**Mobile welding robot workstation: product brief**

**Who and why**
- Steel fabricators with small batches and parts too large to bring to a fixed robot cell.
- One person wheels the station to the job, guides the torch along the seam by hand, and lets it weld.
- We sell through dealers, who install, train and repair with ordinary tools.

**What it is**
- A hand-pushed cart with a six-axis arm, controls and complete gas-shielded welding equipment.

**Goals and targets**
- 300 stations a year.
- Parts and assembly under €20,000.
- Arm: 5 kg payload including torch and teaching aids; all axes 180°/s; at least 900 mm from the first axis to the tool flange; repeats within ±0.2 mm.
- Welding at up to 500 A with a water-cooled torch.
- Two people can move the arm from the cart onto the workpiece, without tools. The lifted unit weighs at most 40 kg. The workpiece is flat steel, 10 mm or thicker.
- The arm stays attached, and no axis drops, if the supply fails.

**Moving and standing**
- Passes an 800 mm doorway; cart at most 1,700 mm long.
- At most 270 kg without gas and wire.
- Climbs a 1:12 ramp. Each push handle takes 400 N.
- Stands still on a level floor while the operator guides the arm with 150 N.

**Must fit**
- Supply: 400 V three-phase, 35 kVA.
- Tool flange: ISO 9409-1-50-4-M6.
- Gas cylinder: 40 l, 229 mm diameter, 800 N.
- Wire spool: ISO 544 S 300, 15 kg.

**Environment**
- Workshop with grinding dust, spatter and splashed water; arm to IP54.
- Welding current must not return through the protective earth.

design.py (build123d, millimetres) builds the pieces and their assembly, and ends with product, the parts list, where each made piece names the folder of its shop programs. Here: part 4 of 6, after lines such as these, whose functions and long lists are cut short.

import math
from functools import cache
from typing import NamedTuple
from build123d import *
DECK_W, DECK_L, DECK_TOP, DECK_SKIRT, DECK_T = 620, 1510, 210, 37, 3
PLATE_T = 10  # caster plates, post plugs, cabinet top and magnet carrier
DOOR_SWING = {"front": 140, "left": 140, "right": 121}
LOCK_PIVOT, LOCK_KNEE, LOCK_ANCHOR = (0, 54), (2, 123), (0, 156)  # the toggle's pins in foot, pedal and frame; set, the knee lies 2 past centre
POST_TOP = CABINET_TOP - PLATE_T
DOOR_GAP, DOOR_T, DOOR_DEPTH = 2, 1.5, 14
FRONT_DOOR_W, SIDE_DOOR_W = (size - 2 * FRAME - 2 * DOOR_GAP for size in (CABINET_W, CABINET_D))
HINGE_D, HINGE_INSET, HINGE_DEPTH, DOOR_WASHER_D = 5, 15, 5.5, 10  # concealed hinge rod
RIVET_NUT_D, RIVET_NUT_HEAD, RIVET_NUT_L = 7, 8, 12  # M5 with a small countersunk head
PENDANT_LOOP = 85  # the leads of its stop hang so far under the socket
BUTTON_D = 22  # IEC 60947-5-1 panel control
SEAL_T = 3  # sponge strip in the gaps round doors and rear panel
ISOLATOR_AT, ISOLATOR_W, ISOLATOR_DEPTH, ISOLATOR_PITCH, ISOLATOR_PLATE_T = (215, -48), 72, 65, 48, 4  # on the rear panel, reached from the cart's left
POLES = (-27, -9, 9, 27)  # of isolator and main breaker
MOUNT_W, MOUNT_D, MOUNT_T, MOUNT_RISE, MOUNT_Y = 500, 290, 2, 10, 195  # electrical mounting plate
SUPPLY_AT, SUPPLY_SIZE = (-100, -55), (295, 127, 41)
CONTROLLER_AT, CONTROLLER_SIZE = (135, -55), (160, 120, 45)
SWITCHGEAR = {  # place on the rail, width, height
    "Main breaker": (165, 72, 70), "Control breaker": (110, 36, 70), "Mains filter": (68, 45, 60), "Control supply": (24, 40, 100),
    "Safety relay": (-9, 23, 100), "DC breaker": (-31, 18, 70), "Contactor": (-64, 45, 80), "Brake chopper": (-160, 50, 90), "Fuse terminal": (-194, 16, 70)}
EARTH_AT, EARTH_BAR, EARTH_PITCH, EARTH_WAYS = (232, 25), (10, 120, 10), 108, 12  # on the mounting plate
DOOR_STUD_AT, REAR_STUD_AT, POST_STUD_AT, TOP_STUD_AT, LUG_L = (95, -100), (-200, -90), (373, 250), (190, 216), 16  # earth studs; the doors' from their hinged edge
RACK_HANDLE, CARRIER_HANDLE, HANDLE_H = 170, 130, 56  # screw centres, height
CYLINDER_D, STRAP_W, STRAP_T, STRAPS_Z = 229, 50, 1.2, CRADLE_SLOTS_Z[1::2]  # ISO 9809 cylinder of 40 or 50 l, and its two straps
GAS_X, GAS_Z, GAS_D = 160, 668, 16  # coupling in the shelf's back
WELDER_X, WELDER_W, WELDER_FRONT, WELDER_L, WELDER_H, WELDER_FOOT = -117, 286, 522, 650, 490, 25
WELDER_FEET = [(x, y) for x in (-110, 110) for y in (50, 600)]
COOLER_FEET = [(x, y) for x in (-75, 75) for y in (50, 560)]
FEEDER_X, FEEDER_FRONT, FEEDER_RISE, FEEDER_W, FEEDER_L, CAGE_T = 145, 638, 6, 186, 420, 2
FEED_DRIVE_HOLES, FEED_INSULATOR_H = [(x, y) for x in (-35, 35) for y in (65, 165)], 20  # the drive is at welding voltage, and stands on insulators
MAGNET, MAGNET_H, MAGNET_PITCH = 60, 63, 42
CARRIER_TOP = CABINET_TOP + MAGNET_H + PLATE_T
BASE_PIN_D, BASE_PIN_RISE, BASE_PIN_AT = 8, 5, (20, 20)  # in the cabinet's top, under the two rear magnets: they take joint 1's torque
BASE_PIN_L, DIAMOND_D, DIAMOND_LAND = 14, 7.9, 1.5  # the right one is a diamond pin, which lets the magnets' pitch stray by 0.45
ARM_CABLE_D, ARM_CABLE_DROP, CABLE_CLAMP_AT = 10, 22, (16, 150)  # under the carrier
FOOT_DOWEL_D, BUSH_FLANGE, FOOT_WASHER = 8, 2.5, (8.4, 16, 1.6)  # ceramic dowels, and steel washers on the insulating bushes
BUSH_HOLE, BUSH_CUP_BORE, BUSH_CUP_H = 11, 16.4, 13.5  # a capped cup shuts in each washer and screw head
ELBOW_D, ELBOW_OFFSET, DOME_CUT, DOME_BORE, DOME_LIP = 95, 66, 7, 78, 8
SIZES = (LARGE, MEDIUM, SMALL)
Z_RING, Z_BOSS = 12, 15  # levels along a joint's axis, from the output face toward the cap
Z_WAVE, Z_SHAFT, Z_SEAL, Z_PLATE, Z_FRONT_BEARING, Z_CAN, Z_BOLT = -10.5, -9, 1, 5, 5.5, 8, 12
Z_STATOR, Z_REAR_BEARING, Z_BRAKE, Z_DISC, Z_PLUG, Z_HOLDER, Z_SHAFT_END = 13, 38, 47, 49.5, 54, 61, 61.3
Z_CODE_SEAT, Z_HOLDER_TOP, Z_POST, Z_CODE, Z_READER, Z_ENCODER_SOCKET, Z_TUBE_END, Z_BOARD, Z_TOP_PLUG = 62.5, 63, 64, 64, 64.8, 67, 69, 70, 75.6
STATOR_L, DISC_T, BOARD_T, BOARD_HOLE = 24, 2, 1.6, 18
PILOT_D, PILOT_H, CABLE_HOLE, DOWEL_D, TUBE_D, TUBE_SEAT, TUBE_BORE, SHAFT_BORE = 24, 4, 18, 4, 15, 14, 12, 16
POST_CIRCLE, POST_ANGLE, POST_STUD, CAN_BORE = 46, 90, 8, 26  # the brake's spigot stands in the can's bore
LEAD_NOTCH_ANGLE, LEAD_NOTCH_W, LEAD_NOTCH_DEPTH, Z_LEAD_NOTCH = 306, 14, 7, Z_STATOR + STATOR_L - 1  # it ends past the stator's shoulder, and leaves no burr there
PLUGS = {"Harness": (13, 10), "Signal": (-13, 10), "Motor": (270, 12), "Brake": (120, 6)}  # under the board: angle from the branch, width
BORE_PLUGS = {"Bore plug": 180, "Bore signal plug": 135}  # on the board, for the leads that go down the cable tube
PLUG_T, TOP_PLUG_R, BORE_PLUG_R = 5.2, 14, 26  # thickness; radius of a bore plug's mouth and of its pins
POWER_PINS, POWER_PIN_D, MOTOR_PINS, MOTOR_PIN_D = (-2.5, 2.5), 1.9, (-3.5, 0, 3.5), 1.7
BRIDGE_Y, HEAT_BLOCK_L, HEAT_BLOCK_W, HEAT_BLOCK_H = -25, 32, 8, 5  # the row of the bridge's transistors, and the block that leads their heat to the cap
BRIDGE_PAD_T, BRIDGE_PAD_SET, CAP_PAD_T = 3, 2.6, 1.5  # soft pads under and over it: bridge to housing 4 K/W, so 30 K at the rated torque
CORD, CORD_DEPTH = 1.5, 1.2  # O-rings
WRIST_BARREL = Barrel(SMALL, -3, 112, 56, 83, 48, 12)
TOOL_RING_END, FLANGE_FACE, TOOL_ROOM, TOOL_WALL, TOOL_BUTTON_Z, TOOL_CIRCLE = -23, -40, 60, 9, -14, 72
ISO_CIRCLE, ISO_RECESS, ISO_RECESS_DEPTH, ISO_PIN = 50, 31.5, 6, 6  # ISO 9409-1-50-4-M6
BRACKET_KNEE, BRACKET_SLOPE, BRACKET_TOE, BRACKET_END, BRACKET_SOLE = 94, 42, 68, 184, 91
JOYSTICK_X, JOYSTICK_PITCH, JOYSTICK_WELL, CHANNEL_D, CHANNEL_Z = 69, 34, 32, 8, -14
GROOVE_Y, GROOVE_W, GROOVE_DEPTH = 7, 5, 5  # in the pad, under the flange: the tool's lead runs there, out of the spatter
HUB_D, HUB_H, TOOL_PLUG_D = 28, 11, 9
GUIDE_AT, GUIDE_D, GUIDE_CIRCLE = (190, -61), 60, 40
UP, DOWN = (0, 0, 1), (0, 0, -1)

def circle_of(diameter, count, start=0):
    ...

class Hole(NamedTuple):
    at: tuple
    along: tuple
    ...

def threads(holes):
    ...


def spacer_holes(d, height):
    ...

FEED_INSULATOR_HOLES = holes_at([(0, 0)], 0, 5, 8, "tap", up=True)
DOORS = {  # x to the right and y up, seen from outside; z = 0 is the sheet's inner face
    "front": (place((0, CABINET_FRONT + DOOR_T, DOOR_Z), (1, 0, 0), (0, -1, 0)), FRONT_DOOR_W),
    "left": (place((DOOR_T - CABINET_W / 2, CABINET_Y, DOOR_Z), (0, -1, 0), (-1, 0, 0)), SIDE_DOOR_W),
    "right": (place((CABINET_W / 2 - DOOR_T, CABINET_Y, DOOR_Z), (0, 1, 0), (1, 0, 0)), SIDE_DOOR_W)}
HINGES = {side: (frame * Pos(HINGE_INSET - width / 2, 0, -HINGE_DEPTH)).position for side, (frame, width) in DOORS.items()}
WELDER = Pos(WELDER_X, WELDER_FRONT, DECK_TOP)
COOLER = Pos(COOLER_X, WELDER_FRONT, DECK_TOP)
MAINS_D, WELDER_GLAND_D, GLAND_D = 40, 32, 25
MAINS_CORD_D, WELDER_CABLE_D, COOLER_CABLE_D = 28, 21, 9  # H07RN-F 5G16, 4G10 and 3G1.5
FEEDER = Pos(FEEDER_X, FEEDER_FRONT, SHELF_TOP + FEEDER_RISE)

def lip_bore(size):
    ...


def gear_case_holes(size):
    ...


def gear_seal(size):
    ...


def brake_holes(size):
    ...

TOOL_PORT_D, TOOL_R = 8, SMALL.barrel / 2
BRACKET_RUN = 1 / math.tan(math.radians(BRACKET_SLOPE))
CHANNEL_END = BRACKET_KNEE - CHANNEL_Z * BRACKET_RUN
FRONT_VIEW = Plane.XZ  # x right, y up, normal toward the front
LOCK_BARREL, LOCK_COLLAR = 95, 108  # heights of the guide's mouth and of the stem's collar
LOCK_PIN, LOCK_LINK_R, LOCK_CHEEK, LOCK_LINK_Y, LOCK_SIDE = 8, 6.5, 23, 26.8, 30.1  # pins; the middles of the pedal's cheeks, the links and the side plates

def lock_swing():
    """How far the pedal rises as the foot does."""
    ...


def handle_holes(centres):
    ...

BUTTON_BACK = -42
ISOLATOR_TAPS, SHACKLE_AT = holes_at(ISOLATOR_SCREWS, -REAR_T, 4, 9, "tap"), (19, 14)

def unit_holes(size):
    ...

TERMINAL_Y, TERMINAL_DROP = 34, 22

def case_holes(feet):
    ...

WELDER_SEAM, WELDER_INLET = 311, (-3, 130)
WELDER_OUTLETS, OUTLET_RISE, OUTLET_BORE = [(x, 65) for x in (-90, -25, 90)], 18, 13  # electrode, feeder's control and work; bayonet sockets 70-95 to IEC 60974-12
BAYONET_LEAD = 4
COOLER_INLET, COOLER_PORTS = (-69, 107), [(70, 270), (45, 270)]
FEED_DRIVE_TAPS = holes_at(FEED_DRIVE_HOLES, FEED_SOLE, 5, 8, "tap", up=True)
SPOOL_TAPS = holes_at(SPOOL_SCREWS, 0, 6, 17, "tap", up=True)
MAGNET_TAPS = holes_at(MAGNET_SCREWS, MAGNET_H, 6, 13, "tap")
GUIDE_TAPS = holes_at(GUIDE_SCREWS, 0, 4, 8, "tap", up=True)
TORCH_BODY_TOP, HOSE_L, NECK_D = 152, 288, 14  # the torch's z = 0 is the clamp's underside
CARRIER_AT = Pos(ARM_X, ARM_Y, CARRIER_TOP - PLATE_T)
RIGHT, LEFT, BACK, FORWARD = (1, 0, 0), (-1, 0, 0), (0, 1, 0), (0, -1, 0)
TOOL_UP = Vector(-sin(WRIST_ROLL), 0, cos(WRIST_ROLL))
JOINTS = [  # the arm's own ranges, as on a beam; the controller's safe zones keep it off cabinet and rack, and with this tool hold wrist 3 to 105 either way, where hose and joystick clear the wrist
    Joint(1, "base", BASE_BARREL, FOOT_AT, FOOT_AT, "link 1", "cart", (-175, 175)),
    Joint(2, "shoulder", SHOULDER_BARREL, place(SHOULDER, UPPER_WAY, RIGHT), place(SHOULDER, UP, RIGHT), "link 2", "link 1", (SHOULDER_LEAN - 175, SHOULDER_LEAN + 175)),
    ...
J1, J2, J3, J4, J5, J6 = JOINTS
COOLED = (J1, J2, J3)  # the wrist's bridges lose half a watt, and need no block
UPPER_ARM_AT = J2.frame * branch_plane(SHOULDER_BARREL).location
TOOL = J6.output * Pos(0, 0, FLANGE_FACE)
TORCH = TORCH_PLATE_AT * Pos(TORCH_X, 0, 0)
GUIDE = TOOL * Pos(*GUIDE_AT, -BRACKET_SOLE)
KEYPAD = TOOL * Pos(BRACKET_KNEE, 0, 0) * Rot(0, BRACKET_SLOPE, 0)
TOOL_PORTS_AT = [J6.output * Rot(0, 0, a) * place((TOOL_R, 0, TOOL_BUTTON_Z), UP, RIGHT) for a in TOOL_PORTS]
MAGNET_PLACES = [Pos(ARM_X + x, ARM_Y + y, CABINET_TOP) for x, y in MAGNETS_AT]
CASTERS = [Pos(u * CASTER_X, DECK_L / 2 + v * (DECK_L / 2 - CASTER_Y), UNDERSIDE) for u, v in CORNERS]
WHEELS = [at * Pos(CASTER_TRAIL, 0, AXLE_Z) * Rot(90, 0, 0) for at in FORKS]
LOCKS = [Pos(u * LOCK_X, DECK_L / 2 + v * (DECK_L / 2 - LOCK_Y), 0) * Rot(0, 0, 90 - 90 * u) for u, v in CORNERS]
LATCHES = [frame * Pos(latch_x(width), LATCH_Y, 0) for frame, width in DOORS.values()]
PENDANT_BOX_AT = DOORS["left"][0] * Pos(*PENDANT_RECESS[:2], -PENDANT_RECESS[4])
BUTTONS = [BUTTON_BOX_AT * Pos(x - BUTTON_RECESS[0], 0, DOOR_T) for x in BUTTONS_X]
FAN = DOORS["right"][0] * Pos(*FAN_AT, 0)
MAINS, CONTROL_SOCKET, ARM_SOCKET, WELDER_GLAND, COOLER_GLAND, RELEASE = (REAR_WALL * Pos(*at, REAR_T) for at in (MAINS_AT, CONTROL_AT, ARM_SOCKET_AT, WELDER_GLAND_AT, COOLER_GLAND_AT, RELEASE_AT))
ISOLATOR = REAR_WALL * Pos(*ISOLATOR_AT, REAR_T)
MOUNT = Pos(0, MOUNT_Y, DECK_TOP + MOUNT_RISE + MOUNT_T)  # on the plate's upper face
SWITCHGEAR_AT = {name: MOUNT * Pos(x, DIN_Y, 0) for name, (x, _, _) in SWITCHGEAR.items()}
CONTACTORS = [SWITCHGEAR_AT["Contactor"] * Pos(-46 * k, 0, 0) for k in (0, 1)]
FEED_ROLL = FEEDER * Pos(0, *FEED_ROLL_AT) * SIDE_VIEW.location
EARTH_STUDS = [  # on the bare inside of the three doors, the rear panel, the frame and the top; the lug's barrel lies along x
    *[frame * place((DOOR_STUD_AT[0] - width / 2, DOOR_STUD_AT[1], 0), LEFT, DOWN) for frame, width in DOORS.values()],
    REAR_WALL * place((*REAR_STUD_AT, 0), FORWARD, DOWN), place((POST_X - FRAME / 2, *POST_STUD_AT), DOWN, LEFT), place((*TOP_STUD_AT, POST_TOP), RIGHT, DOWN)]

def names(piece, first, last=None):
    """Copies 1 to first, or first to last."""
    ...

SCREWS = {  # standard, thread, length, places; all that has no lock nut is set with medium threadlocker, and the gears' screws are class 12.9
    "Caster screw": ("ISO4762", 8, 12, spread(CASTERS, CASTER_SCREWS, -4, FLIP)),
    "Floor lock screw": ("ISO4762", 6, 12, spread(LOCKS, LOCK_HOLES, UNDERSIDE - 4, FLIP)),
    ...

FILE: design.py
def every(screw):
    return names(screw, len(SCREWS[screw][3]))


# ================================================================ pieces
STEEL, SHEET_STEEL, ALLOY, CAST_ALLOY = "mild steel S235", "steel DC01", "aluminium 6061-T6", "aluminium A356"
BLACK, RED, ORANGE, BLACK_PLASTIC = "#151515 paint", "#e0101c paint", "#ee7d14 paint", "black plastic"


def made(material, finish, *pieces):
    return {name: {"folder": name.lower().replace(" ", "_"), "material": material, "finish": finish} for name in pieces}


def bought(what, finish, material, grams, holes=(), **more):
    return {"bought": what, "finish": finish, "material": material, "grams": grams, **({"threads": threads(holes)} if holes else {}), **more}


def male(d, pitch, z0, z1):
    return [{"male": True, "d": d, "pitch": pitch, "from": [0, 0, z0], "to": [0, 0, z1]}]


def female(d, pitch, z0, z1):
    return [{**male(d, pitch, z0, z1)[0], "male": False}]


def drive_pieces(s):
    gear = f"strain wave reducer size {s.name}, {s.ratio}:1, long cup, light case, sealed crossed roller bearing"
    motor = f"frameless servo motor {s.stator} mm, 48 V {s.motor_watts} W {s.motor_torque} Nm, {s.per_amp} Nm/A, {s.peak_amps} A peak, with thermistor"
    brake, k = f"spring-applied disc brake {s.brake} mm, {s.holding}", SIZES.index(s)
    return {
        **made(ALLOY, "aluminium", f"Bearing plate {s.name}", f"Motor can {s.name}", f"Cable tube {s.name}", f"Plug holder {s.name}"), **made("FR4", "green plastic", f"Drive board {s.name}"),
        **made(ALLOY, BLACK, f"Cap {s.name}"),
        f"Output ring {s.name}": bought(gear, "steel", "bearing steel 100Cr6", (350, 240, 160)[k]),
        f"Outer ring {s.name}": bought(gear, "blackened steel", "bearing steel 100Cr6", (290, 250, 165)[k]),
        f"Gear case {s.name}": bought(gear, "aluminium", ALLOY, (170, 135, 85)[k], gear_case_holes(s)),
        f"Flexspline {s.name}": bought(gear, "steel", "alloy steel 42CrMo4", (140, 95, 75)[k]),
        f"Circular spline {s.name}": bought(gear, "steel", "ductile iron", (320, 200, 115)[k]),
        f"Wave generator {s.name}": bought(gear, "steel", "bearing steel 100Cr6", (195, 115, 80)[k]),
        f"Stator {s.name}": bought(motor, "copper", "electrical steel M270-35A", (470, 320, 185)[k]),
        f"Rotor {s.name}": bought(motor, "blackened steel", "mild steel S235", (160, 85, 55)[k]),
        f"Brake {s.name}": bought(brake, "blackened steel", STEEL, (290, 160, 145)[k], brake_holes(s)), f"Brake disc {s.name}": bought(brake, "dark grey plastic", STEEL, (30, 20, 20)[k]),
        f"Gear seal {s.name}": {"bought": f"ORING {gear_seal(s)}x{CORD}"}, f"Cap seal {s.name}": {"bought": f"ORING {cap_seal(s)}x{CORD}"}}


def cap_seal(size):
    return lip_bore(size) - 2 * CORD


CASTER, LATCH = "swivel caster 125 mm, 150 kg, plate 100 x 82", "flush quarter-turn latch for a key, with detent and adjustable grip"
LOCK = "pedal floor lock with over-centre toggle, return spring and sprung foot, 460 N when set, 167 mm, stroke 35"
ISOLATOR_HANDLE = "rotary handle with detent for a switch disconnector, padlocks when off"
MAGNET_UNIT, ENCODER = "switchable permanent magnet 60 x 60, 2 kN, turned by hand, with detent and locating bore", "dual absolute magnetic encoder in a piloted housing, 19 bit, multi-turn without battery"
PLUG_POLES = {"Harness": "two poles, 60 V 30 A", "Signal": "eight poles, 60 V 2 A", "Motor": "three poles, 60 V 30 A", "Brake": "four poles, 60 V 2 A"}
POWER_SOURCE, COOLER_UNIT, FEED_UNIT = "MIG welding power source 400 V 500 A", "torch water cooler 230 V 370 W with flow switch", "four-roll wire feed drive with gas valve, gear motor 24 V 70 W"
GUIDE_UNIT, KEYPAD_UNIT = "hand-guiding force sensor with three-position enabling lever, two contacts, 24 V", "teach keypad with display, 24 V"
PANEL_THREAD = male(BUTTON_D, 1, -1, -12)
PIECES = {
    **made(STEEL, BLACK, "Deck", "Long tube", "Cross tube", "Caster plate", "Front post", "Rear post", "Front rail", "Side rail", "Rear rail", "Post plug", "Stop strip", "Cabinet top",
           "Rack front post", "Rack head", "Rack slant", "Rack rear post", "Rack mid bar", "Cross bar", "Guard rail", "End plate", "Cylinder cradle", "Cradle bridge", "Cradle sill", "Shelf"),
    **made(SHEET_STEEL, RED, "Front door", "Left door", "Right door", "Pendant box", "Button box", "Rear panel"),
    **made(STEEL, ORANGE, "Cage side", "Cage rim", "Cage tray", "Cage front", "Cage strap", "Cage bar", "Spool post"),
    **made(STEEL, "zinc steel", "Spool backing"), **made("stainless steel 304", "stainless steel", "Hinge rod"), **made("galvanised steel DX51D", "zinc steel", "Mounting plate"),
    **made(ALLOY, BLACK, "Magnet carrier", "Foot"), **made("phenolic laminate", BLACK_PLASTIC, "Insulator"),
    **made(CAST_ALLOY, RED, "Base housing", "Shoulder housing", "Elbow housing", "Wrist 1 housing", "Wrist housing", "Upper arm", "Forearm"),
    **made("ABS", BLACK_PLASTIC, "Elbow dome"), **made("acetal (POM)", BLACK_PLASTIC, "Wrist cap"),
    **made("alloy steel 42CrMo4", "steel", "Rotor shaft"), **made(ALLOY, "aluminium", "Tool flange", "Torch bracket", "Torch plate", "Heat block"), **made("rubber NBR", "black rubber", "Cap gasket"),
    **made(ALLOY, "#6a6a6e paint", "Tool ring"), **made(ALLOY, BLACK, "Torch clamp"),
    **{name: piece for s in SIZES for name, piece in drive_pieces(s).items()},
    **{name: {"bought": f"{standard} M{d}x{length}"} for name, (standard, d, length, _) in SCREWS.items()},
    "Caster head": bought(CASTER, "zinc steel", STEEL, 400), "Caster fork": bought(CASTER, "zinc steel", STEEL, 480), "Caster wheel": bought(CASTER, BLACK_PLASTIC, "PA6", 420),
    "Floor lock": bought(LOCK, "zinc steel", STEEL, 650), "Lock pedal": bought(LOCK, BLACK, STEEL, 420), "Lock link": bought(LOCK, "zinc steel", STEEL, 50),
    "Lock stem": bought(LOCK, "zinc steel", STEEL, 300), "Lock dish": bought(LOCK, "#f08a1c plastic", "PA6-GF30", 55), "Lock spring": bought(LOCK, "blackened steel", "spring steel", 95),
    "Lock foot": bought(LOCK, "#f08a1c plastic", "PA6-GF30", 70),
    **{name: bought(f"self-adhesive sponge seal {SEAL_T} mm, {use}", "black rubber", "foam", grams) for name, use, grams in (
        ("Front door seal", "joined for the front door", 20), ("Side door seal", "joined for a side door", 15), ("Panel seal", f"with lip, {FRONT_DOOR_W} long", 10))},
    "Cylinder strap": bought(f"cylinder strap, {STRAP_W} mm webbing with cam buckle and sewn eyes, 5 kN", BLACK_PLASTIC, "fabric", 120),
    "Door washer": {"bought": "nylon washer 5.3 x 10 x 2", "finish": BLACK_PLASTIC, "material": "PA6", "grams": 0.2},
    "Latch": bought(LATCH, BLACK, "zinc", 90), "Latch cam": bought(LATCH, BLACK, STEEL, 30), "Latch stud": {"bought": "STUD M3x8"}, "Latch nut": {"bought": "ISO4032 M3"},
    "Filter fan": bought("snap-in filter fan 24 V 5 W, cut-out 125 x 125", BLACK_PLASTIC, "ABS V0", 420),
    "Exit filter": bought("snap-in exit filter, cut-out 92 x 92", BLACK_PLASTIC, "ABS V0", 70),
    "Release button": bought("hold-to-run push button 22 mm, 60 V 2 A, for the brakes", BLACK_PLASTIC, "PA6 V0", 45, threads=PANEL_THREAD),
    "Start button": bought("lit push button 22 mm, 24 V", "#22c03a plastic", "PA6 V0", 45, threads=PANEL_THREAD),
    "Off button": bought("push button 22 mm, 24 V", "#e0303a plastic", "PA6 V0", 45, threads=PANEL_THREAD),
    "Mode selector": bought("selector switch 22 mm, 24 V", BLACK_PLASTIC, "PA6 V0", 50, threads=PANEL_THREAD),
    "Stop button": bought("emergency stop button 22 mm, two contacts, 24 V", "#e0303a plastic", "PA6 V0", 70, threads=PANEL_THREAD),
    "Panel socket": bought("keyed circular socket M22, 60 V 30 A and signals", BLACK_PLASTIC, "PA6 V0", 40, threads=PANEL_THREAD),
    "Mains inlet": bought("cable gland M40 for 22 to 32 mm", BLACK_PLASTIC, "PA6 V0", 55, threads=male(MAINS_D, 1.5, -1, -12)),
    "Welder gland": bought("cable gland M32 for 21 mm", BLACK_PLASTIC, "PA6 V0", 30, threads=male(WELDER_GLAND_D, 1.5, -1, -12)),
    "Cooler gland": bought("cable gland M25 for 9 mm", BLACK_PLASTIC, "PA6 V0", 18, threads=male(GLAND_D, 1.5, -1, -12)),
    "Panel nut": bought("lock nut M22 x 1", BLACK_PLASTIC, "PA6 V0", 3, threads=female(BUTTON_D, 1, 0, 5)),
    "Inlet nut": bought("lock nut M40 x 1.5", BLACK_PLASTIC, "PA6 V0", 7, threads=female(MAINS_D, 1.5, 0, 5)),
    "Welder gland nut": bought("lock nut M32 x 1.5", BLACK_PLASTIC, "PA6 V0", 5, threads=female(WELDER_GLAND_D, 1.5, 0, 5)),
    "Gland nut": bought("lock nut M25 x 1.5", BLACK_PLASTIC, "PA6 V0", 4, threads=female(GLAND_D, 1.5, 0, 5)),
    "Plate spacer": bought("hexagon spacer M5 x 10, male and female", "zinc steel", STEEL, 5, threads=threads(spacer_holes(5, MOUNT_RISE)) + male(5, 0.8, 0, -10)),
    "Rivet nut": bought("blind rivet nut M5, small countersunk head, knurled", "zinc steel", "cold-heading steel C10C", 1.8, threads=female(5, 0.8, -5, -RIVET_NUT_L)),
    "Tube plug": bought("ribbed plug for square tube 25 x 2.5", BLACK_PLASTIC, "LDPE", 3),
    "Drive supply": bought("enclosed power supply 230 V to 48 V 2000 W", "aluminium", "aluminium 5052-H32", 1950, unit_holes(SUPPLY_SIZE)),
    "Controller": bought("robot motion controller 24 V 20 W with CAN and I/O", "dark grey paint", "aluminium 6063-T6", 1100, unit_holes(CONTROLLER_SIZE)),
    "DIN rail": bought("mounting rail TS 35 x 7.5, 430 long", "zinc steel", STEEL, 150),
    "Isolator": bought("four-pole switch disconnector 400 V 63 A, for a panel, with covered terminals", "light grey plastic", "PA6 V0", 330, ISOLATOR_TAPS),
    "Isolator plate": bought(ISOLATOR_HANDLE, "yellow plastic", "PA6 V0", 22), "Isolator handle": bought(ISOLATOR_HANDLE, "#e0303a plastic", "PA6 V0", 22),
    "Main breaker": bought("four-pole circuit breaker 400 V 63 A, rail clip", "light grey plastic", "PA6 V0", 480),
    "Control breaker": bought("two-pole circuit breaker 230 V 16 A, rail clip", "light grey plastic", "PA6 V0", 240),
    "Mains filter": bought("mains filter 250 V 16 A, rail clip", "zinc steel", STEEL, 300),
    "Control supply": bought("power supply 230 V to 24 V 120 W, rail clip", "aluminium", "aluminium 5052-H32", 600),
    "Safety relay": bought("two-channel safety controller 24 V with delayed relay contacts, rail clip", "yellow plastic", "PA6 V0", 190),
    "DC breaker": bought("electronic circuit breaker 60 V DC 16 A, slow, passes 32 A for 2 s, rail clip", "light grey plastic", "PA6 V0", 120),
    "Fuse terminal": bought("double fuse terminal 60 V, two fuses 2 A, rail clip", "dark grey plastic", "PA6 V0", 40),
    "Contactor": bought("contactor 48 V DC 32 A, coil 24 V, rail clip", "dark grey plastic", "PA6 V0", 420),
    "Brake chopper": bought("brake chopper with resistor 54 V 100 W, rail clip", "aluminium", "aluminium 6063-T6", 480),
    "Earth bar": bought(f"earth terminal bar, {EARTH_WAYS} ways to 16 mm2", "brass", "brass C360", 95), "Rail nut": {"bought": "ISO10511 M4"},
    "Earth stud": bought("weld stud M5 x 10 for earth", "copper", STEEL, 2, threads=male(5, 0.8, 1, 10)), "Earth nut": {"bought": "ISO7040 M5"},
    "Earth lug": bought("toothed ring terminal M5 for 6 mm2", "nickel", "copper", 2),
    "Rack handle": bought("bow handle, 170 mm centres, brass inserts M6", BLACK_PLASTIC, "PA6-GF30", 100, handle_holes(RACK_HANDLE)),
    "Carrier handle": bought("bow handle, 130 mm centres, brass inserts M6", BLACK_PLASTIC, "PA6-GF30", 85, handle_holes(CARRIER_HANDLE)),
    "Cable hook": bought("double cable hook, 10 kg", BLACK, STEEL, 110),
    "Power source": bought(POWER_SOURCE, RED, SHEET_STEEL, 43000, case_holes(WELDER_FEET)),
    "Power source panel": bought(POWER_SOURCE, "#202020 paint", SHEET_STEEL, 2000,
                                 [Hole((-u, WELDER_L + OUTLET_RISE, v), (0, -1, 0), OUTLET_BORE, OUTLET_RISE, "tap", fine=BAYONET_LEAD) for u, v in WELDER_OUTLETS[::2]]),
    "Welding plug": bought("angled bayonet welding plug 70-95, 500 A", "black rubber", "brass CW617N", 240, threads=male(OUTLET_BORE, BAYONET_LEAD, 0, 1 - OUTLET_RISE)),
    "Cooler": bought(COOLER_UNIT, ORANGE, SHEET_STEEL, 17000, case_holes(COOLER_FEET)), "Cooler lid": bought(COOLER_UNIT, RED, SHEET_STEEL, 3000),
    "Feed drive": bought(FEED_UNIT, "#1c1c1c paint", "aluminium A380", 4600, FEED_DRIVE_TAPS), "Feed roll": bought(FEED_UNIT, "blackened steel", "tool steel O1", 110),
    "Spool holder": bought("braked hub for a 15 kg spool S 300", BLACK_PLASTIC, "PA6-GF30", 520, SPOOL_TAPS),
    "Feeder spacer": bought("spacer 5.5 x 20 x 6", ORANGE, STEEL, 14),
    "Feed insulator": bought("stand-off insulator M5 x 20, male and female, 1000 V", BLACK_PLASTIC, "bakelite", 14, threads=threads(FEED_INSULATOR_HOLES) + male(5, 0.8, FEED_INSULATOR_H, FEED_INSULATOR_H + 6)),
    "Gas inlet": bought("bulkhead gas coupling M16 for 8 mm hose, 10 bar", "brass", "brass CW617N", 70, threads=male(GAS_D, 1, -1, -12)),
    "Gas inlet nut": bought("lock nut M16 x 1", "brass", "brass CW617N", 6, threads=female(GAS_D, 1, 0, 5)),
    "Magnet": bought(MAGNET_UNIT, "nickel", STEEL, 1300, MAGNET_TAPS), "Magnet lever": bought(MAGNET_UNIT, "blackened steel", STEEL, 400),
    "Magnet bar": bought("grooved pin 7 x 64", "blackened steel", STEEL, 19),
    "Insulating bush": bought("cupped insulating shoulder bush for M8", BLACK_PLASTIC, "phenolic laminate", 2), "Bush cap": bought(f"ribbed blanking plug for a hole of {BUSH_CUP_BORE}", BLACK_PLASTIC, "PA6 V0", 0.7),
    "Diamond pin": bought(f"hardened diamond locating pin {DIAMOND_D}, shank {BASE_PIN_D} p6, {BASE_PIN_L} long", "steel", "bearing steel 100Cr6", 5),
    "Foot washer": {"bought": "ISO7089 M8"}, "Foot dowel": bought(f"insulating dowel pin of zirconia, {FOOT_DOWEL_D} m6 x 20", "white plastic", "ceramic", 6), "Base pin": {"bought": f"ISO2338 {BASE_PIN_D}x{BASE_PIN_L}"},
    "Cable clamp": bought("stand-off cord grip for a 10 mm cable", BLACK_PLASTIC, "PA6", 3),
    "Base socket": bought("keyed angled socket with plug, 60 V 30 A and signals", BLACK_PLASTIC, "PA6 V0", 70),
    "Output dowel": {"bought": f"ISO2338 {DOWEL_D}x10"}, "Link dowel": {"bought": f"ISO2338 {DOWEL_D}x10"}, "Gear dowel": {"bought": f"ISO2338 {DOWEL_D}x8"}, "Flange dowel": {"bought": f"ISO2338 {ISO_PIN}x12"},
    "Front bearing inner": {"bought": "BEARING 6804"}, "Front bearing outer": {"bought": "BEARING 6804"},
    "Rear bearing inner": {"bought": "BEARING 6804"}, "Rear bearing outer": {"bought": "BEARING 6804"},
    **{f"Tube bearing {ring}": bought("sealed ball bearing 6703, 17 x 23 x 4", "steel", "bearing steel 100Cr6", 2) for ring in ("inner", "outer")},
    "Wave spring": bought("wave spring washer 27 x 31.5, free height 1.8, 30 N", "steel", "spring steel", 0.6, flexible=True),
    "Shaft seal": bought("radial shaft seal 20 x 28 x 4", "black rubber", "rubber NBR", 3), "Seal band": bought("V-ring seal V-80A", "black rubber", "rubber NBR", 11),
    "Tube seal": bought("V-ring seal V-14A", "black rubber", "rubber FKM", 0.8),
    "Encoder socket": bought("keyed floating board socket, six poles, 30 V 1 A", BLACK_PLASTIC, "PA6 V0", 0.2),
    **{name: bought(f"self-adhesive thermal gap pad {HEAT_BLOCK_L} x {HEAT_BLOCK_W} x {t}, 6 W/mK, insulating", "light grey plastic", "silicone", grams)
       for name, t, grams in (("Bridge pad", BRIDGE_PAD_T, 2.2), ("Cap pad", CAP_PAD_T, 1.1))},
    "Encoder head": bought(ENCODER, "aluminium", ALLOY, 13), "Motor code ring": bought(ENCODER, "dark grey plastic", STEEL, 14), "Output code ring": bought(ENCODER, "dark grey plastic", STEEL, 8),
    "Board post": bought("hexagon spacer M3 x 6, male and female", "brass", "brass C360", 1.5, threads=threads(spacer_holes(3, Z_BOARD - Z_POST)) + male(3, 0.5, 0, -POST_STUD)),
    **{f"{name} plug": bought(f"keyed snap-in blind-mate plug, {poles}", "yellow plastic", "PA6 V0", 1) for name, poles in PLUG_POLES.items()},
    **{f"{name} socket": bought(f"keyed blind-mate board socket, {poles}", BLACK_PLASTIC, "PA6 V0", 0.7) for name, poles in PLUG_POLES.items()},
    **{name: bought(f"keyed angled board socket and latching plug with cable grip, {PLUG_POLES[kind]}", "yellow plastic", "PA6 V0", 2) for name, kind in zip(BORE_PLUGS, PLUG_POLES)},
    "Tool button": bought("lit push button M8, 24 V", "#cfe08a plastic", "stainless steel 304", 6, threads=male(TOOL_PORT_D, 1, 0, -12)),
    "Tool socket": bought("keyed sensor socket M8, eight poles, 24 V", BLACK_PLASTIC, "brass C360", 6, threads=male(TOOL_PORT_D, 1, 0, -12)),
    "Tool hub": bought("potted CAN I/O module 48 V to 24 V, 12 W, with a socket and two lines passed through", BLACK_PLASTIC, "PBT-GF30", 14),
    "Tool plug": bought("keyed push-pull plug, twelve poles, 24 V", "nickel", "brass C360", 4), "Channel plug": bought(f"ribbed blanking plug for a hole of {CHANNEL_D}", "light grey plastic", "PA6", 0.5),
    "Joystick": bought("three-axis Hall joystick, 5 V", BLACK_PLASTIC, "PA6-GF30", 110),
    "Teach keypad": bought(KEYPAD_UNIT, "white plastic", "PC", 12), "Teach display": bought(KEYPAD_UNIT, BLACK_PLASTIC, "PC", 4),
    "Guide base": bought(GUIDE_UNIT, "aluminium", ALLOY, 130, GUIDE_TAPS), "Guide body": bought(GUIDE_UNIT, RED, ALLOY, 170), 
    "Guide ring": bought(GUIDE_UNIT, "black rubber", "rubber NBR", 25), "Guide grip": bought(GUIDE_UNIT, BLACK_PLASTIC, "PA6-GF30", 15),
    "Torch body": bought("MIG machine torch body 500 A, insulated 22 mm shank", BLACK_PLASTIC, "PA6-GF30", 420, threads=female(NECK_D, 1, 0, 12) + female(24, 1.5, TORCH_BODY_TOP - 15, TORCH_BODY_TOP)),
    "Torch hose": bought("torch hose whip with coupling, 500 A", "#2a2d2e plastic", "PA6", 380, threads=male(24, 1.5, -14, 0)),
    "Torch neck": bought("MIG swan neck 35 degrees with contact tip", "brass", "brass CW617N", 190, threads=male(NECK_D, 1, 0, 11))}
for bright in ("Cap screw", "Wrist cap screw", "Upper arm screw", "Forearm screw", "Clamp screw", "Bracket screw", "Torch plate screw", "Torch fitting screw", "Caster screw", "Floor lock screw", "Earth screw"):
    PIECES[bright]["finish"] = "zinc steel"


# ================================================================ bodies, joints and joins
HOUSINGS = ["Base housing-1", "Shoulder housing-1", "Elbow housing-1", "Wrist 1 housing-1", "Wrist housing-1", "Wrist housing-2"]
OUTPUTS = ["Foot-1", "Base housing-1", "Forearm-1", "Wrist housing-1", "Wrist housing-2", "Tool ring-1"]
CAPS = ["Cap 25-1", "Cap 25-2", "Cap 20-1", "Cap 17-1", "Wrist cap-1", "Wrist cap-2"]
CAP_SCREWS = [names(screw, k, k + 3) for screw in ("Sunk cap screw", "Cap screw", "Wrist cap screw") for k in (1, 5)]
CAP_SEALS = [*names("Cap seal 25", 2), "Cap seal 20-1", "Cap seal 17-1", *names("Cap gasket", 2)]
LEAD_PLUGS, UNDER_BOARD = [f"{name} plug" for name in PLUGS], ["Encoder socket", *(f"{name} socket" for name in PLUGS)]
BOARD_FITTINGS, HEAT_PATH = [*UNDER_BOARD, *BORE_PLUGS], ("Bridge pad", "Heat block", "Cap pad")
LOCK_FOOT_PARTS = ("stem", "dish", "spring", "foot")
DOOR_SEALS = ["Front door seal-1", *names("Side door seal", 2)]
LATCH_PARTS = [[f"Latch-{k + 1}", *names("Latch stud", 2 * k + 1, 2 * k + 2), *names("Latch nut", 2 * k + 1, 2 * k + 2)] for k in range(3)]
CONTROLS = ["Start button-1", "Off button-1", "Mode selector-1", "Stop button-1"]
DOOR_NAMES = ["Front door-1", "Left door-1", "Right door-1"]
EARTH_PARTS = [[f"Earth {part}-{k}" for part in ("stud", "lug", "nut")] for k in range(1, len(EARTH_STUDS) + 1)]

BODIES = {"cart": [], **{f"link {k}": [] for k in range(1, 7)}}
for j in JOINTS:
    k, count = j.number - 1, j.size.count
    BODIES[j.housed] += [
        HOUSINGS[k], CAPS[k], CAP_SEALS[k], *CAP_SCREWS[k], *j.own("Gear screw", count), *j.common("Can screw", 2),
        *(c for piece in ("Outer ring", "Gear case", "Circular spline", "Gear seal", "Bearing plate", "Motor can", "Stator", "Brake", "Plug holder", "Drive board") for c in j.own(piece)),
        *(c for piece in ("Gear dowel", "Front bearing outer", "Rear bearing outer", "Tube bearing outer", "Wave spring", "Shaft seal", "Encoder head", *LEAD_PLUGS, *BOARD_FITTINGS) for c in j.common(piece)),
        *(c for piece in HEAT_PATH * (j in COOLED) for c in j.common(piece)),
        *(c for piece in ("Brake screw", "Board post", "Board screw") for c in j.common(piece, 3))]
    BODIES[j.driven] += [*j.own("Output ring"), *j.own("Flexspline"), *j.own("Cable tube"), *j.own("Output screw", count),
                         *(c for piece in ("Tube seal", "Output code ring", "Tube bearing inner", "Output dowel") for c in j.common(piece))]
    BODIES[j.rotor] = [*j.own("Wave generator"), *j.own("Rotor"), *j.own("Brake disc"), *(c for piece in ("Rotor shaft", "Front bearing inner", "Rear bearing inner", "Motor code ring") for c in j.common(piece))]
BODIES["link 2"] += ["Upper arm-1", *every("Upper arm screw"), *names("Link dowel", 2)]
BODIES["link 3"] += ["Forearm-1", "Elbow dome-1", "Seal band-1", *every("Forearm screw"), "Link dowel-3"]
BODIES["link 6"] += [
    *(f"{piece}-1" for piece in ("Tool ring", "Tool flange", "Tool socket", "Tool hub", "Tool plug", "Flange dowel", "Torch bracket", "Channel plug", "Torch plate", "Torch clamp", "Joystick", "Teach keypad",
                                 "Teach display", "Guide base", "Guide body", "Guide ring", "Guide grip", "Torch body", "Torch hose", "Torch neck")), *names("Tool button", 3), "Link dowel-4",
    *(c for screw in ("Tool flange screw", "Bracket screw", "Joystick screw", "Torch plate screw", "Torch fitting screw", "Ear screw", "Clamp screw") for c in every(screw))]
BODIES.update({
    "front door": [DOOR_NAMES[0], DOOR_SEALS[0], *LATCH_PARTS[0], *EARTH_PARTS[0]],
    "left door": [DOOR_NAMES[1], DOOR_SEALS[1], *LATCH_PARTS[1], *EARTH_PARTS[1], "Pendant box-1", "Panel socket-1", "Panel nut-1"],
    "right door": [DOOR_NAMES[2], DOOR_SEALS[2], *LATCH_PARTS[2], *EARTH_PARTS[2], "Button box-1", "Filter fan-1", *CONTROLS, *names("Panel nut", 2, 5)],
    **{f"{side} latch": [f"Latch cam-{k + 1}"] for k, side in enumerate(DOORS)},
    **{f"fork {k}": [f"Caster fork-{k}"] for k in range(1, 5)}, **{f"wheel {k}": [f"Caster wheel-{k}"] for k in range(1, 5)},
    **{f"floor lock {k}": [f"Lock {part}-{k}" for part in LOCK_FOOT_PARTS] for k in range(1, 5)}, **{f"lock {part} {k}": [f"Lock {part}-{k}"] for part in ("pedal", "link") for k in range(1, 5)},
    **{f"magnet lever {k}": [f"Magnet lever-{k}", f"Magnet bar-{k}"] for k in range(1, 4)}, "wire feed": ["Feed roll-1"], "isolator": ["Isolator handle-1"]})


def hinge(name, on, moves, frame, **more):
    return {"name": name, "type": "hinge", "on": on, "moves": moves, "at": list(frame.position), "axis": list(Plane(frame).z_dir), **more}

MOTIONS = [
    *[hinge(j.name, *((j.driven, j.housed) if j.number < 3 else (j.housed, j.driven)), j.frame * Pos(0, 0, Z_RING / 2), range=list(j.range)) for j in JOINTS],
    *[hinge(j.rotor, j.housed, j.rotor, j.motor * Pos(0, 0, Z_STATOR)) for j in JOINTS],
    hinge("wire feed", "cart", "wire feed", FEED_ROLL * Pos(0, 0, 35)),
    *[hinge(f"{side} door", "cart", f"{side} door", Pos(HINGES[side]), range=[-DOOR_SWING[side], 0], after={f"{side} latch": 90}) for side in DOORS],
    *[hinge(f"{side} latch", f"{side} door", f"{side} latch", LATCHES[k], range=[0, 90], holds_by=[f"Latch-{k + 1}", f"Latch cam-{k + 1}"]) for k, side in enumerate(DOORS)],
    hinge("isolator", "cart", "isolator", ISOLATOR * Pos(0, 0, ISOLATOR_PLATE_T - 1), range=[0, 90], holds_by=["Isolator plate-1", "Isolator handle-1"]),
    *[hinge(f"swivel {k + 1}", "cart", f"fork {k + 1}", at * Pos(0, 0, -16)) for k, at in enumerate(CASTERS)],
    *[hinge(f"wheel {k + 1}", f"fork {k + 1}", f"wheel {k + 1}", at) for k, at in enumerate(WHEELS)],
    *[joint for k, at in enumerate(LOCKS, 1) for joint in (
        hinge(f"floor lock {k}", "cart", f"floor lock {k}", at * Pos(0, 0, LOCK_BARREL), type="slide"),
        hinge(f"lock pedal {k}", f"floor lock {k}", f"lock pedal {k}", at * FRONT_VIEW.location * Pos(*LOCK_PIVOT), range=[0, round(lock_swing(), 2)], holds_by=[f"Floor lock-{k}", f"Lock link-{k}"]),
        hinge(f"lock link {k}", "cart", f"lock link {k}", at * FRONT_VIEW.location * Pos(*LOCK_ANCHOR)))],
    *[hinge(f"magnet lever {k + 1}", "cart", f"magnet lever {k + 1}", at * Pos(0, 0, MAGNET_H), range=[0, 180], holds_by=[f"Magnet-{k + 1}", f"Magnet lever-{k + 1}"]) for k, at in enumerate(MAGNET_PLACES)]]
KNEES = [at * FRONT_VIEW.location * Pos(*LOCK_KNEE, LOCK_LINK_Y) for at in LOCKS]
LOOPS = [{"between": [f"lock link {k}", f"lock pedal {k}"], "at": list(knee.position), "axis": list(Plane(knee).z_dir)} for k, knee in enumerate(KNEES, 1)]


def joined(how, *groups):
    """Each group: a copy, and those that are joined to it."""
    return [[first, other, how] for first, *others in groups for other in others]


POSTS = ["Front post-1", "Front post-2", "Rear post-1", "Rear post-2"]
SWITCHGEAR_NAMES = [*(f"{name}-1" for name in SWITCHGEAR), "Contactor-2"]
JOINS = [
    *joined("weld",  # MAG fillet and stitch welds
            ("Deck-1", *names("Long tube", 2), *names("Cross tube", 5), *POSTS, "Cylinder cradle-1"),
            ("Long tube-1", *names("Cross tube", 5), "Caster plate-1", "Caster plate-3"), ("Long tube-2", *names("Cross tube", 5), "Caster plate-2", "Caster plate-4"),
            ("Front rail-1", *POSTS[:2]), ("Rear rail-1", *POSTS[2:]), ("Side rail-1", *POSTS[::2]), ("Side rail-2", *POSTS[1::2]),
            *zip(POSTS, names("Post plug", 4)), *zip([POSTS[1], POSTS[0], POSTS[3], POSTS[3], POSTS[2]], names("Stop strip", 5)),
            ("Cylinder cradle-1", "Cradle bridge-1"), ("Cradle sill-1", "Cylinder cradle-1", "Deck-1"), ("Left door-1", "Pendant box-1"), ("Right door-1", "Button box-1"),
            *[group for k in (1, 2) for group in (
                (f"Rack front post-{k}", f"End plate-{2 * k - 1}", f"Rack head-{k}", f"Rack mid bar-{k}"), (f"Rack slant-{k}", f"Rack head-{k}"),
                (f"Rack rear post-{k}", f"End plate-{2 * k}", f"Rack slant-{k}", f"Rack mid bar-{k}"), (f"Guard rail-{k}", f"End plate-{6 + k}", f"End plate-{8 + k}"),
                (f"Cage side-{k}", f"Cage rim-{k}", "Cage tray-1", "Cage bar-1"), (f"Cage rim-{k}", "Cage front-1", *names("Cage strap", 2)))],
            ("Cross bar-1", "End plate-5", "End plate-6"), ("Cage tray-1", "Spool post-1", "Cage front-1", *names("Feeder spacer", 4)), ("Cage strap-2", "Spool post-1")),
    *joined("weld", *zip([*DOOR_NAMES, "Rear panel-1", "Rear post-2", "Cabinet top-1"], names("Earth stud", 6))),  # stud welds, masked for the powder coat
    *joined("crimp", ("Deck-1", *names("Rivet nut", 12)), ("Rear post-1", *names("Rivet nut", 13, 14)), ("Rear post-2", *names("Rivet nut", 15, 16)),
            ("Rear rail-1", *names("Rivet nut", 17, 18)), ("Cross bar-1", *names("Rivet nut", 19, 22)), ("Shelf-1", *names("Rivet nut", 23, 26))),  # each is upset behind its wall by the setting tool
    *joined("press", ("Forearm-1", "Seal band-1"), *[(*j.own("Cable tube"), *j.common("Tube seal")) for j in JOINTS]),  # V-rings hold by their own stretch
    *joined("press", *zip(names("Guard rail", 2), names("Tube plug", 2)), *[(DOOR_NAMES[k], *LATCH_PARTS[k][1:3]) for k in range(3)], *zip(names("Magnet lever", 3), names("Magnet bar", 3)),
            *zip(OUTPUTS, names("Output dowel", 6)), *zip(HOUSINGS, names("Gear dowel", 6)), *zip([*HOUSINGS[1:4], "Tool ring-1"], names("Link dowel", 4)), ("Tool flange-1", "Flange dowel-1"),
            ("Magnet carrier-1", *names("Foot dowel", 2)), ("Cabinet top-1", "Base pin-1", "Diamond pin-1"), *zip(names("Insulating bush", 6), names("Bush cap", 6)),
            ("Tool hub-1", "Tool plug-1"), ("Torch bracket-1", "Channel plug-1"),
            *[group for j in JOINTS for group in (
                (*j.common("Rotor shaft"), *j.common("Front bearing inner"), *j.common("Rear bearing inner"), *j.common("Motor code ring")),
                (*j.own("Bearing plate"), *j.common("Front bearing outer"), *j.common("Shaft seal")), (*j.own("Cable tube"), *j.own("Flexspline")),
                (*j.common("Output code ring"), *j.common("Tube bearing inner")), (*j.common("Encoder head"), *j.common("Tube bearing outer")))]),
    *joined("glue",  # retaining compound in the drives (the rear bearing sets under its spring's preload, and the output's code ring where its bearing holds it), adhesive film on tool, seals and pads
            *[(*j.common("Rotor shaft"), *j.own("Rotor"), *j.own("Wave generator")) for j in JOINTS], *[(*j.own("Motor can"), *j.own("Stator"), *j.common("Rear bearing outer")) for j in JOINTS],
            *[(*j.own("Cable tube"), *j.common("Output code ring")) for j in JOINTS],
            *[group for j in COOLED for group in ((*j.own("Drive board"), *j.common("Bridge pad")), (*j.common("Heat block"), *j.common("Bridge pad"), *j.common("Cap pad")))],
            ("Tool ring-1", "Tool hub-1"), ("Torch bracket-1", "Teach keypad-1"), *zip(DOOR_NAMES, DOOR_SEALS), ("Rear panel-1", *names("Panel seal", 2))),
    *joined("solder", *[(*j.own("Drive board"), *(c for piece in BOARD_FITTINGS for c in j.common(piece))) for j in JOINTS]),
    *joined("snap", ("Forearm-1", "Elbow dome-1"), ("Right door-1", "Filter fan-1"), ("Rear panel-1", "Exit filter-1"), *[(*j.own("Plug holder"), *(c for piece in LEAD_PLUGS for c in j.common(piece))) for j in JOINTS]),
    *joined("tie", ("Cylinder cradle-1", *names("Cylinder strap", 2))),  # each end is looped through a slot, and round the wing's edge
    *joined("clamp", ("Torch clamp-1", "Torch body-1"), ("DIN rail-1", *SWITCHGEAR_NAMES)),
    *joined("magnet", ("Cabinet top-1", *names("Magnet", 3)))]


# ================================================================ cables
def lead(d, finish, *stops):
    """A cable through stops (body, point), with each corner rounded at a little over three diameters."""
    points = [Vector(p) for _, p in stops]
    ways = [(b - a).normalized() for a, b in zip(points, points[1:])]
    through = [(stops[0][0], points[0], ways[0])]
    for (body, _), point, before, after in zip(stops[1:], points[1:], ways, ways[1:]):
        reach = 3.1 * d * math.tan(math.radians(before.get_angle(after)) / 2)
        through += [(body, point - before * reach, before), (body, point + after * reach, after)] if reach > 1 else [(body, point, (before + after).normalized())]
    through.append((stops[-1][0], points[-1], ways[-1]))
    kept = [t for t, following in zip(through, through[1:]) if (t[1] - following[1]).length > 0.5] + through[-1:]
    return {"d": d, "finish": finish, "through": [[body, list(point), list(way)] for body, point, way in kept]}


def on(body, *points):
    return [(body, p) for p in points]


def at(frame, x=0, y=0, z=0):
    return (frame * Pos(x, y, z)).position


RUBBER = "black rubber"
HARNESS = {"Harness": (5, "Bore plug", 1), "Signal": (4, "Bore signal plug", -1)}  # the arm's two leads: diameter, plug on top of the board, side
LEAD_ASIDE = 2.6


def from_bore(j, name, hand=-1):
    """From an angled plug on the board, down the cable tube, to the gear's output."""
    d, plug, side = HARNESS[name]
    top, corner = j.motor * Rot(0, 0, BORE_PLUGS[plug]), (TOP_PLUG_R - 3.1 * d - 0.1, side * LEAD_ASIDE)
    return on(j.housed, at(top, TOP_PLUG_R, 0, Z_TOP_PLUG), at(top, *corner, Z_TOP_PLUG), at(top, *corner, Z_BRAKE)) + on(j.driven, at(j.output, 0, hand * side * LEAD_ASIDE, Z_RING))


def to_side(j, name):
    """In through the branch, and up beside the motor to its plug in the holder."""
    corner = j.point(j.size.harness, HARNESS[name][2] * LEAD_ASIDE, j.barrel.branch_z - 2 * (j.barrel == WRIST_BARREL))
    return on(j.housed, corner, at(j.plug(name), z=Z_PLUG))


def harness(name):
    """Ready-made leads from board to board; they go in when the arm is built, before the holders.

    One with a bore plug is drawn on through its tube as its holder goes down. The upper arm's has a holder at each end, and lies in waves that give it 45 to spare."""
    d, _, side = HARNESS[name]
    waves = on("link 2", *[at(UPPER_ARM_AT, 18 * (-1) ** k, -side * LEAD_ASIDE, 30 + 55 * k) for k in range(6)])
    runs = [from_bore(J1, name) + on("cart", at(CARRIER_AT, 0, -side * LEAD_ASIDE, 8)), from_bore(J2, name) + to_side(J1, name), to_side(J2, name)[::-1] + waves + to_side(J3, name),
            from_bore(J3, name, 1) + on("link 3", at(J3.output, 0, side * LEAD_ASIDE, -ELBOW_OFFSET)) + to_side(J4, name), from_bore(J4, name) + to_side(J5, name), from_bore(J5, name) + to_side(J6, name)]
    return [lead(d, RUBBER, *run) for run in runs]


def drive_leads(j):
    """Three phases and the thermistor's pair leave the rear end winding by the can's notch; the pair goes round the can to the brake's plug.

    They and the brake's two wires hang in loops beside the can, 55 longer than the way, so that the plugs come out past the barrel's end."""
    size, notch, exit_ = j.size, j.motor * Rot(0, 0, LEAD_NOTCH_ANGLE), j.motor * Rot(0, 0, PLUGS["Brake"][0] - 25)
    root, start, floor, arch = size.stator / 2 - 4, Z_STATOR + STATOR_L, Z_BOLT + size.bolt + 1.5, 6.85

    def loop(d, colour, points, plug, v, low):
        down = (j.motor.inverse() * Pos(points[-1])).position
        return lead(d, f"{colour} rubber", *on(j.housed, *points, at(j.motor, down.X, down.Y, low), at(j.plug(plug), 0, v, low), at(j.plug(plug), 0, v, Z_PLUG)))

    round_can = [at(notch * Rot(0, 0, -13.5 * k), size.can / 2 + 1, 0, Z_BRAKE - 1) for k in range(13)]
    return [*[loop(2.2, "orange", [at(notch, root, -v, start), at(notch, root, -v, start + arch), at(notch, root + 2 * arch, -v, start + arch)], "Motor", v, floor + 2.5 * k) for k, v in enumerate(MOTOR_PINS)],
            loop(1.5, "white", [at(notch, root - 2, 0, start), at(notch, root - 2, 0, Z_BRAKE - 1), *round_can], "Brake", 1.5, floor),
            *[loop(1.2, "blue", [at(exit_, r, v, Z_BRAKE + 1.5) for r in (size.brake / 2, size.harness + 1.5)], "Brake", -1.3 - v, floor + 0.7 + v) for v in (-0.7, 0.7)]]


def terminal(name, side, x=0):
    """A screw terminal on the front ledge (-1), the top (0) or the rear ledge (1) of a device on the rail."""
    frame = CONTACTORS[1] if name == "Contactor 2" else SWITCHGEAR_AT[name]
    return at(frame, x, side * TERMINAL_Y, SWITCHGEAR[name.removesuffix(" 2")][2] - TERMINAL_DROP * abs(side))


def earth_terminal(k):
    return at(MOUNT, EARTH_AT[0], EARTH_AT[1] + 8 * (k - (EARTH_WAYS - 1) / 2), EARTH_BAR[2])


def supply(x):
    return at(MOUNT, SUPPLY_AT[0] + x, SUPPLY_AT[1] + SUPPLY_SIZE[1] / 2 - 8, SUPPLY_SIZE[2] - 4)


def controller(x):
    return at(MOUNT, CONTROLLER_AT[0] + x, CONTROLLER_AT[1] + CONTROLLER_SIZE[1] / 2 - 8, CONTROLLER_SIZE[2] - 4)


def above(point, z):
    return Vector(point.X, point.Y, z)


def link(d, colour, a, b, z):
    return lead(d, f"{colour} rubber", *on("cart", a, above(a, z), above(b, z), b))


def from_rear(d, colour, socket, x, end, back=-22, y=0):
    start = at(socket, x, y, back)
    return lead(d, f"{colour} rubber", *on("cart", start, start + Vector(0, -3.3 * d, 0), above(end, start.Z), end))


def from_door(colour, start, k, end, level=-30):
    """A pair of wires along the right door to its hinge, down beside the rod, and over to two terminals."""
    frame, width = DOORS["right"]
    x, y, z = (frame.inverse() * Pos(start)).position
    wires = []
    for v in (-1.25, 1.25):
        depth, corner, last = -72 - 5 * k + v, HINGE_INSET - width / 2 + 14, end + Vector(-v, 0, 0)
        foot = at(frame, corner, level + 2.5 * k + v, depth)
        wires.append(lead(2, f"{colour} rubber", *on("right door", at(frame, x + v, y, z), at(frame, x + v, y + v, depth), at(frame, corner, max(y, 50) + 12, depth)), *on("cart", foot, above(last, foot.Z), last)))
    return wires


CORE_D, CORES = 7, circle_of(MAINS_CORD_D / 2, 5, 180)  # of the mains cord, 16 mm2; the first is the earth


def mains_cores(k):
    """A phase or the neutral: from the cord's sheath to the isolator's top, and from its underside along the deck to the main breaker."""
    (x, y), end = CORES[k + 1], terminal("Main breaker", 1, POLES[k])
    top, bottom = (at(ISOLATOR, POLES[k], v * ISOLATOR_W / 2, 8 * (k % 2) - 36) for v in (1, -1))
    low = above(bottom, bottom.Z - 23 - 8 * (k // 2))
    rise = Vector(end.X, low.Y, low.Z)
    return [lead(CORE_D, "brown rubber", *on("cart", at(MAINS, x, y, -13), at(MAINS, x, y, x - 44), above(top, MAINS.position.Z + 10 * k - 5), top)),
            lead(CORE_D, "brown rubber", *on("cart", bottom, low, rise, above(rise, end.Z + 23), above(end, end.Z + 23), end))]


def pendant_stop(k):
    """One channel of the pendant's stop, from its socket past the left door's hinge to the safety relay; it hangs in a loop, which the door draws out as it opens."""
    x, y, depth, end = -40 - 6 * k, 6 * k - 3, -55 - 5 * k, terminal("Safety relay", 0, 8 * k - 4) + Vector(0, -12, 0)
    foot = at(PENDANT_BOX_AT, x, -28 + 4 * k, depth)
    return lead(3, "yellow rubber", *on("left door", at(PENDANT_BOX_AT, 6, y, DOOR_T - 22), at(PENDANT_BOX_AT, 6, y, depth), at(PENDANT_BOX_AT, 6, -PENDANT_LOOP, depth)),
                *on("cart", at(PENDANT_BOX_AT, x, -PENDANT_LOOP, depth), foot, above(end, foot.Z), end))


EARTH_D, EARTH_RUN = 4, DECK_TOP + MOUNT_RISE / 2  # 6 mm2, run under the mounting plate


def earth_wire(k, body, points, way, x, *under):
    """From the k-th stud's lug, past points, up beside the mounting plate at x, to a way of the earth bar."""
    points, end = [at(EARTH_STUDS[k], LUG_L, 0, 2.5), *points], earth_terminal(way)
    foot = Vector(x, end.Y, EARTH_RUN)
    run = [above(p, EARTH_RUN) for p in (points[-1], *under)]
    return lead(EARTH_D, "green rubber", *on(body, *points), *on("cart", *run, foot, above(foot, end.Z + 20), above(end, end.Z + 20), end))


def door_earth(k, side, way, x, *under):
    """It rises in a loop beside the hinge."""
    frame, width = DOORS[side]
    corner = HINGE_INSET - width / 2 + 20
    return earth_wire(k, f"{side} door", [at(frame, corner, DOOR_STUD_AT[1], -2.5), at(frame, corner, 0, -2.5), at(frame, corner, 0, -29)], way, x, *under)


def behind(x, y, z):
    return Vector(x, WELDER_FRONT + WELDER_L + y, z)


def to_feeder(d, x, z, *start):
    """From an outlet of the power source, up, and along the shelf into the feed drive."""
    return lead(d, RUBBER, *on("cart", *start, above(start[-1], z), (x, start[-1].Y, z), (x, FEED_INLET, z)))


FEED_INLET = FEEDER_FRONT + 150
HUB = J6.output * Pos(0, 0, -TOOL_WALL - HUB_H)
WELDER_CORD, COOLER_CORD = terminal("Main breaker", -1, -20), terminal("Control breaker", -1, 10)
HOSE_PACK = [  # wire liner, welding cable, gas and water in one sleeve, hanging free from the feeder's socket to the torch
    ("cart", at(FEEDER, 51, 14, 108), FORWARD), ("cart", (290, 470, 940), UP), ("cart", (300, 430, 1400), (0, -0.2, 1)), ("link 3", (170, 0, 1820), (-0.35, -1, 0)),
    ("link 6", at(TORCH, z=TORCH_BODY_TOP + HOSE_L), -TOOL_UP)]
#   230 V 10 A, from one phase behind the main breaker: control breaker (16 A) - cooler, and mains filter - both supplies.
#   Earth: each on its own way of the bar: mains cord, power source, cooler, filter, both supplies, three doors, rear panel, frame and top. Arm and feed drive are insulated, so no welding current passes it.
#   48 V drive bus, 2.5 mm2 in FEP: drive supply (42 A) - electronic breaker (16 A, 32 A for 2 s) - contactor 1 - contactor 2 - brake chopper - arm socket - base socket - drive boards 1 to 6 in a chain.
#     The controller holds the six drives together to 700 W (14.6 A), and to 1,400 W for 2 s; lifting the stretched arm at full speed takes 1,000 for half a second. The bus feeds only the bridges, and ends at board 6.
#   48 V standby, 0.5 A: drive supply - fuse (2 A) - signal lead - each board's logic and encoders, and the tool hub. It stays on at a stop, so no axis loses its place.
#   48 V safe, 1.1 A: drive supply - fuse (2 A) - two contacts of the safety relay in series - signal lead - each board's gate drivers and brake. Without it no motor has torque and no brake lifts.
#   24 V 5 A: control supply - controller, safety relay, fan and the contactors' coils.
# The signal lead's eight cores: standby, safe, two returns, the CAN pair, and the enabling lever's two channels, which pass boards, hub and keypad as plain copper to the safety relay.
# Each joint: its board drives the motor (orange leads; 27, 13 or 7 A peak) and the brake (blue leads; held at half voltage once it has lifted), and plugs onto the encoder head.
#   It reads a thermistor in the winding (white lead) and one beside its bridge, and eases the current from 120 and 90 deg C.
# The safety relay reads, each by its own yellow lead, the stop button's two contacts, the two of the pendant's stop, the selector and, when that is set to teach, the enabling lever. On a stop it takes the arc's enable,
#   gives the drives 0.3 s to halt, and then opens the safe rail and both contactors: the brakes fall, whatever the boards or a motor that generates do.
# While the release button is held it feeds the safe rail with the contactors open: the pendant then lifts one brake at a time, and the arm is moved by hand without drive power.
# Start and off go to the controller. Tool buttons and tool socket go to the tool hub, and by the tool plug so do joystick and keypad; the guide sensor hangs on the keypad.
# Welding, 500 A: power source - angled plug - 95 mm2 lead - feed drive - hose pack - contact tip; the power source also drives feed motor (24 V 3 A) and gas valve. Gas: inlet - valve - hose pack. Water: cooler - torch - cooler.
#   A flow switch in the cooler's return closes the power source's 24 V coolant interlock, by a two-core lead: without water there is no arc.
# The mains cord beyond its gland with its IEC 60309 plug, the arm's 5 m extension, work lead, pendant, wire spool and gas cylinder with its hose are left out
CABLES = [
    *harness("Harness"), *harness("Signal"), lead(3, RUBBER, *from_bore(J6, "Signal"), *on("link 6", at(HUB, z=HUB_H))),
    *[cable for j in JOINTS for cable in drive_leads(j)],
    *[lead(1.2, "grey rubber", *on("link 6", at(port, 0, v, -15), at(port, 0, v, HUB_D / 2 - TOOL_R))) for port in TOOL_PORTS_AT for v in (-1, 1)],
    lead(3, RUBBER, *on("link 6", at(HUB, z=-12), at(TOOL, z=-GROOVE_DEPTH / 2), at(TOOL, 11, GROOVE_Y, -GROOVE_DEPTH / 2), at(TOOL, JOYSTICK_X - 9, GROOVE_Y, -GROOVE_DEPTH / 2))),
    *[lead(2, RUBBER, *on("link 6", at(TOOL, JOYSTICK_X + 10, v, CHANNEL_Z + 1.5), at(TOOL, CHANNEL_END - 1.5 * BRACKET_RUN, v, CHANNEL_Z + 1.5))) for v in (-1.2, 1.2)],
    *[lead(1.5, RUBBER, *on("link 6", at(KEYPAD, 92, v - 20, 1), at(TOOL, 174 - v, v - 20, 1.5 - BRACKET_TOE), at(GUIDE, -2 * v, GUIDE_D / 2 - 2, BRACKET_SOLE - BRACKET_TOE + 1.5))) for v in (-1, 1)],
    lead(ARM_CABLE_D, RUBBER, *on("cart", at(ARM_SOCKET, z=16), at(ARM_SOCKET, z=55), above(at(ARM_SOCKET, z=55), CARRIER_TOP - PLATE_T - ARM_CABLE_DROP), at(CARRIER_AT, 0, 50, -ARM_CABLE_DROP))),
    lead(MAINS_CORD_D, RUBBER, *on("cart", at(MAINS, z=24), at(MAINS, z=-13))), *[core for k in range(len(POLES)) for core in mains_cores(k)],
    lead(WELDER_CABLE_D, RUBBER, *on("cart", WELDER_CORD, above(WELDER_CORD, 420), at(WELDER_GLAND, 0, 80, -220), at(WELDER_GLAND, z=-70), at(WELDER, WELDER_INLET[0], -14, WELDER_INLET[1]))),
    lead(COOLER_CABLE_D, RUBBER, *on("cart", COOLER_CORD, above(COOLER_CORD, 385), at(COOLER_GLAND, 0, 68, -70), at(COOLER_GLAND, z=-70), at(COOLER, COOLER_INLET[0], -12, COOLER_INLET[1]))),
    door_earth(0, "front", 0, 258, Vector(258, 33)), door_earth(1, "left", 2, 264), door_earth(2, "right", 1, 266), earth_wire(3, "cart", [], 3, 264), earth_wire(4, "cart", [], 4, 275),
    lead(EARTH_D, "green rubber", *on("cart", at(EARTH_STUDS[5], LUG_L, 0, 2.5), above(earth_terminal(5), POST_TOP - 2.5), earth_terminal(5))),
    # The earth cores of the three cords, from where their sheaths end; then those of the filter and the supplies
    from_rear(CORE_D, "green", MAINS, CORES[0][0], earth_terminal(11), -13), link(6, "green", terminal("Main breaker", -1, -8), earth_terminal(6), 312), link(3, "green", terminal("Control breaker", -1, 16), earth_terminal(7), 322),
    link(3, "green", terminal("Mains filter", 1, 14), earth_terminal(10), 318), link(3, "green", terminal("Control supply", 1, 14), earth_terminal(9), 336), link(3, "green", supply(120), earth_terminal(8), 350),
    link(5, "brown", terminal("Main breaker", -1, POLES[-1]), terminal("Control breaker", 1), 305),
    link(4, "brown", terminal("Control breaker", -1, -8), terminal("Mains filter", -1), 300),
    link(4, "brown", terminal("Mains filter", 1, -10), terminal("Control supply", 1), 330),
    link(5, "brown", terminal("Mains filter", -1, -14), supply(100), 345),
    link(6, "red", supply(60), terminal("DC breaker", -1), 315),
    link(6, "red", terminal("DC breaker", 1), terminal("Contactor", 1, -8), 315),
    link(6, "red", terminal("Contactor", -1), terminal("Contactor 2", -1), 315),
    link(6, "red", terminal("Contactor 2", 1, 4), terminal("Brake chopper", 1, 12), 315),
    from_rear(6, "red", ARM_SOCKET, 4, terminal("Brake chopper", 1, -10)),
    from_rear(3, "violet", ARM_SOCKET, -4, controller(-65)),
    link(3, "red", supply(-90), terminal("Fuse terminal", -1), 300), from_rear(2, "red", ARM_SOCKET, 6, terminal("Fuse terminal", 1, -4), y=5),  # standby rail
    link(2, "orange", terminal("Fuse terminal", 1, 4), terminal("Safety relay", 1), 350), from_rear(2, "orange", ARM_SOCKET, -3, terminal("Safety relay", 0), y=-6),  # safe rail
    from_rear(2, "yellow", ARM_SOCKET, 0, terminal("Safety relay", 0, 9), y=6),  # enabling lever
    *[lead(2, "orange rubber", *on("cart", at(RELEASE, u, 0, BUTTON_BACK), at(RELEASE, u, 0, BUTTON_BACK - 8), above(at(RELEASE, u, 0, BUTTON_BACK - 8), 364), above(end, 364), end))
      for u, end in ((3, terminal("Fuse terminal", 0)), (-3, terminal("Safety relay", 0, -3)))],
    link(3, "blue", terminal("Control supply", -1, 10), controller(-55), 335),
    link(3, "blue", terminal("Control supply", -1, -10), terminal("Safety relay", -1, 6), 330),
    link(3, "blue", terminal("Safety relay", 1, -6), terminal("Contactor", 0), 332),
    link(3, "blue", terminal("Safety relay", 1, 6), terminal("Contactor 2", 0, 12), 340),
    link(3, "grey", terminal("Safety relay", -1, 0), controller(-45), 355),
    lead(4, "grey rubber", *on("cart", at(CONTROL_SOCKET, z=-22), at(CONTROL_SOCKET, z=-40), at(CONTROL_SOCKET, 0, 20, -120), above(controller(65), 324), controller(65))),
    lead(3, "yellow rubber", *on("cart", at(CONTROL_SOCKET, 6, 0, -22), at(CONTROL_SOCKET, 6, 0, -45), at(CONTROL_SOCKET, 205, 46, -45), above(terminal("Safety relay", 0, 6), 350), terminal("Safety relay", 0, 6))),
    *[wire for k, button in enumerate(BUTTONS[:2], 1) for wire in from_door("grey", at(button, z=BUTTON_BACK), k, controller(49 - 8 * k))],
    *from_door("yellow", at(BUTTONS[2], z=BUTTON_BACK), 3, terminal("Safety relay", -1, 9), 24),
    *from_door("yellow", at(BUTTONS[3], z=BUTTON_BACK), 0, terminal("Safety relay", -1, -6), 24),
    *from_door("yellow", at(BUTTONS[3], 0, 5, BUTTON_BACK), 5, terminal("Safety relay", 0, -6), 24),
    *from_door("grey", at(FAN, 0, 0, -50), 4, controller(15)),
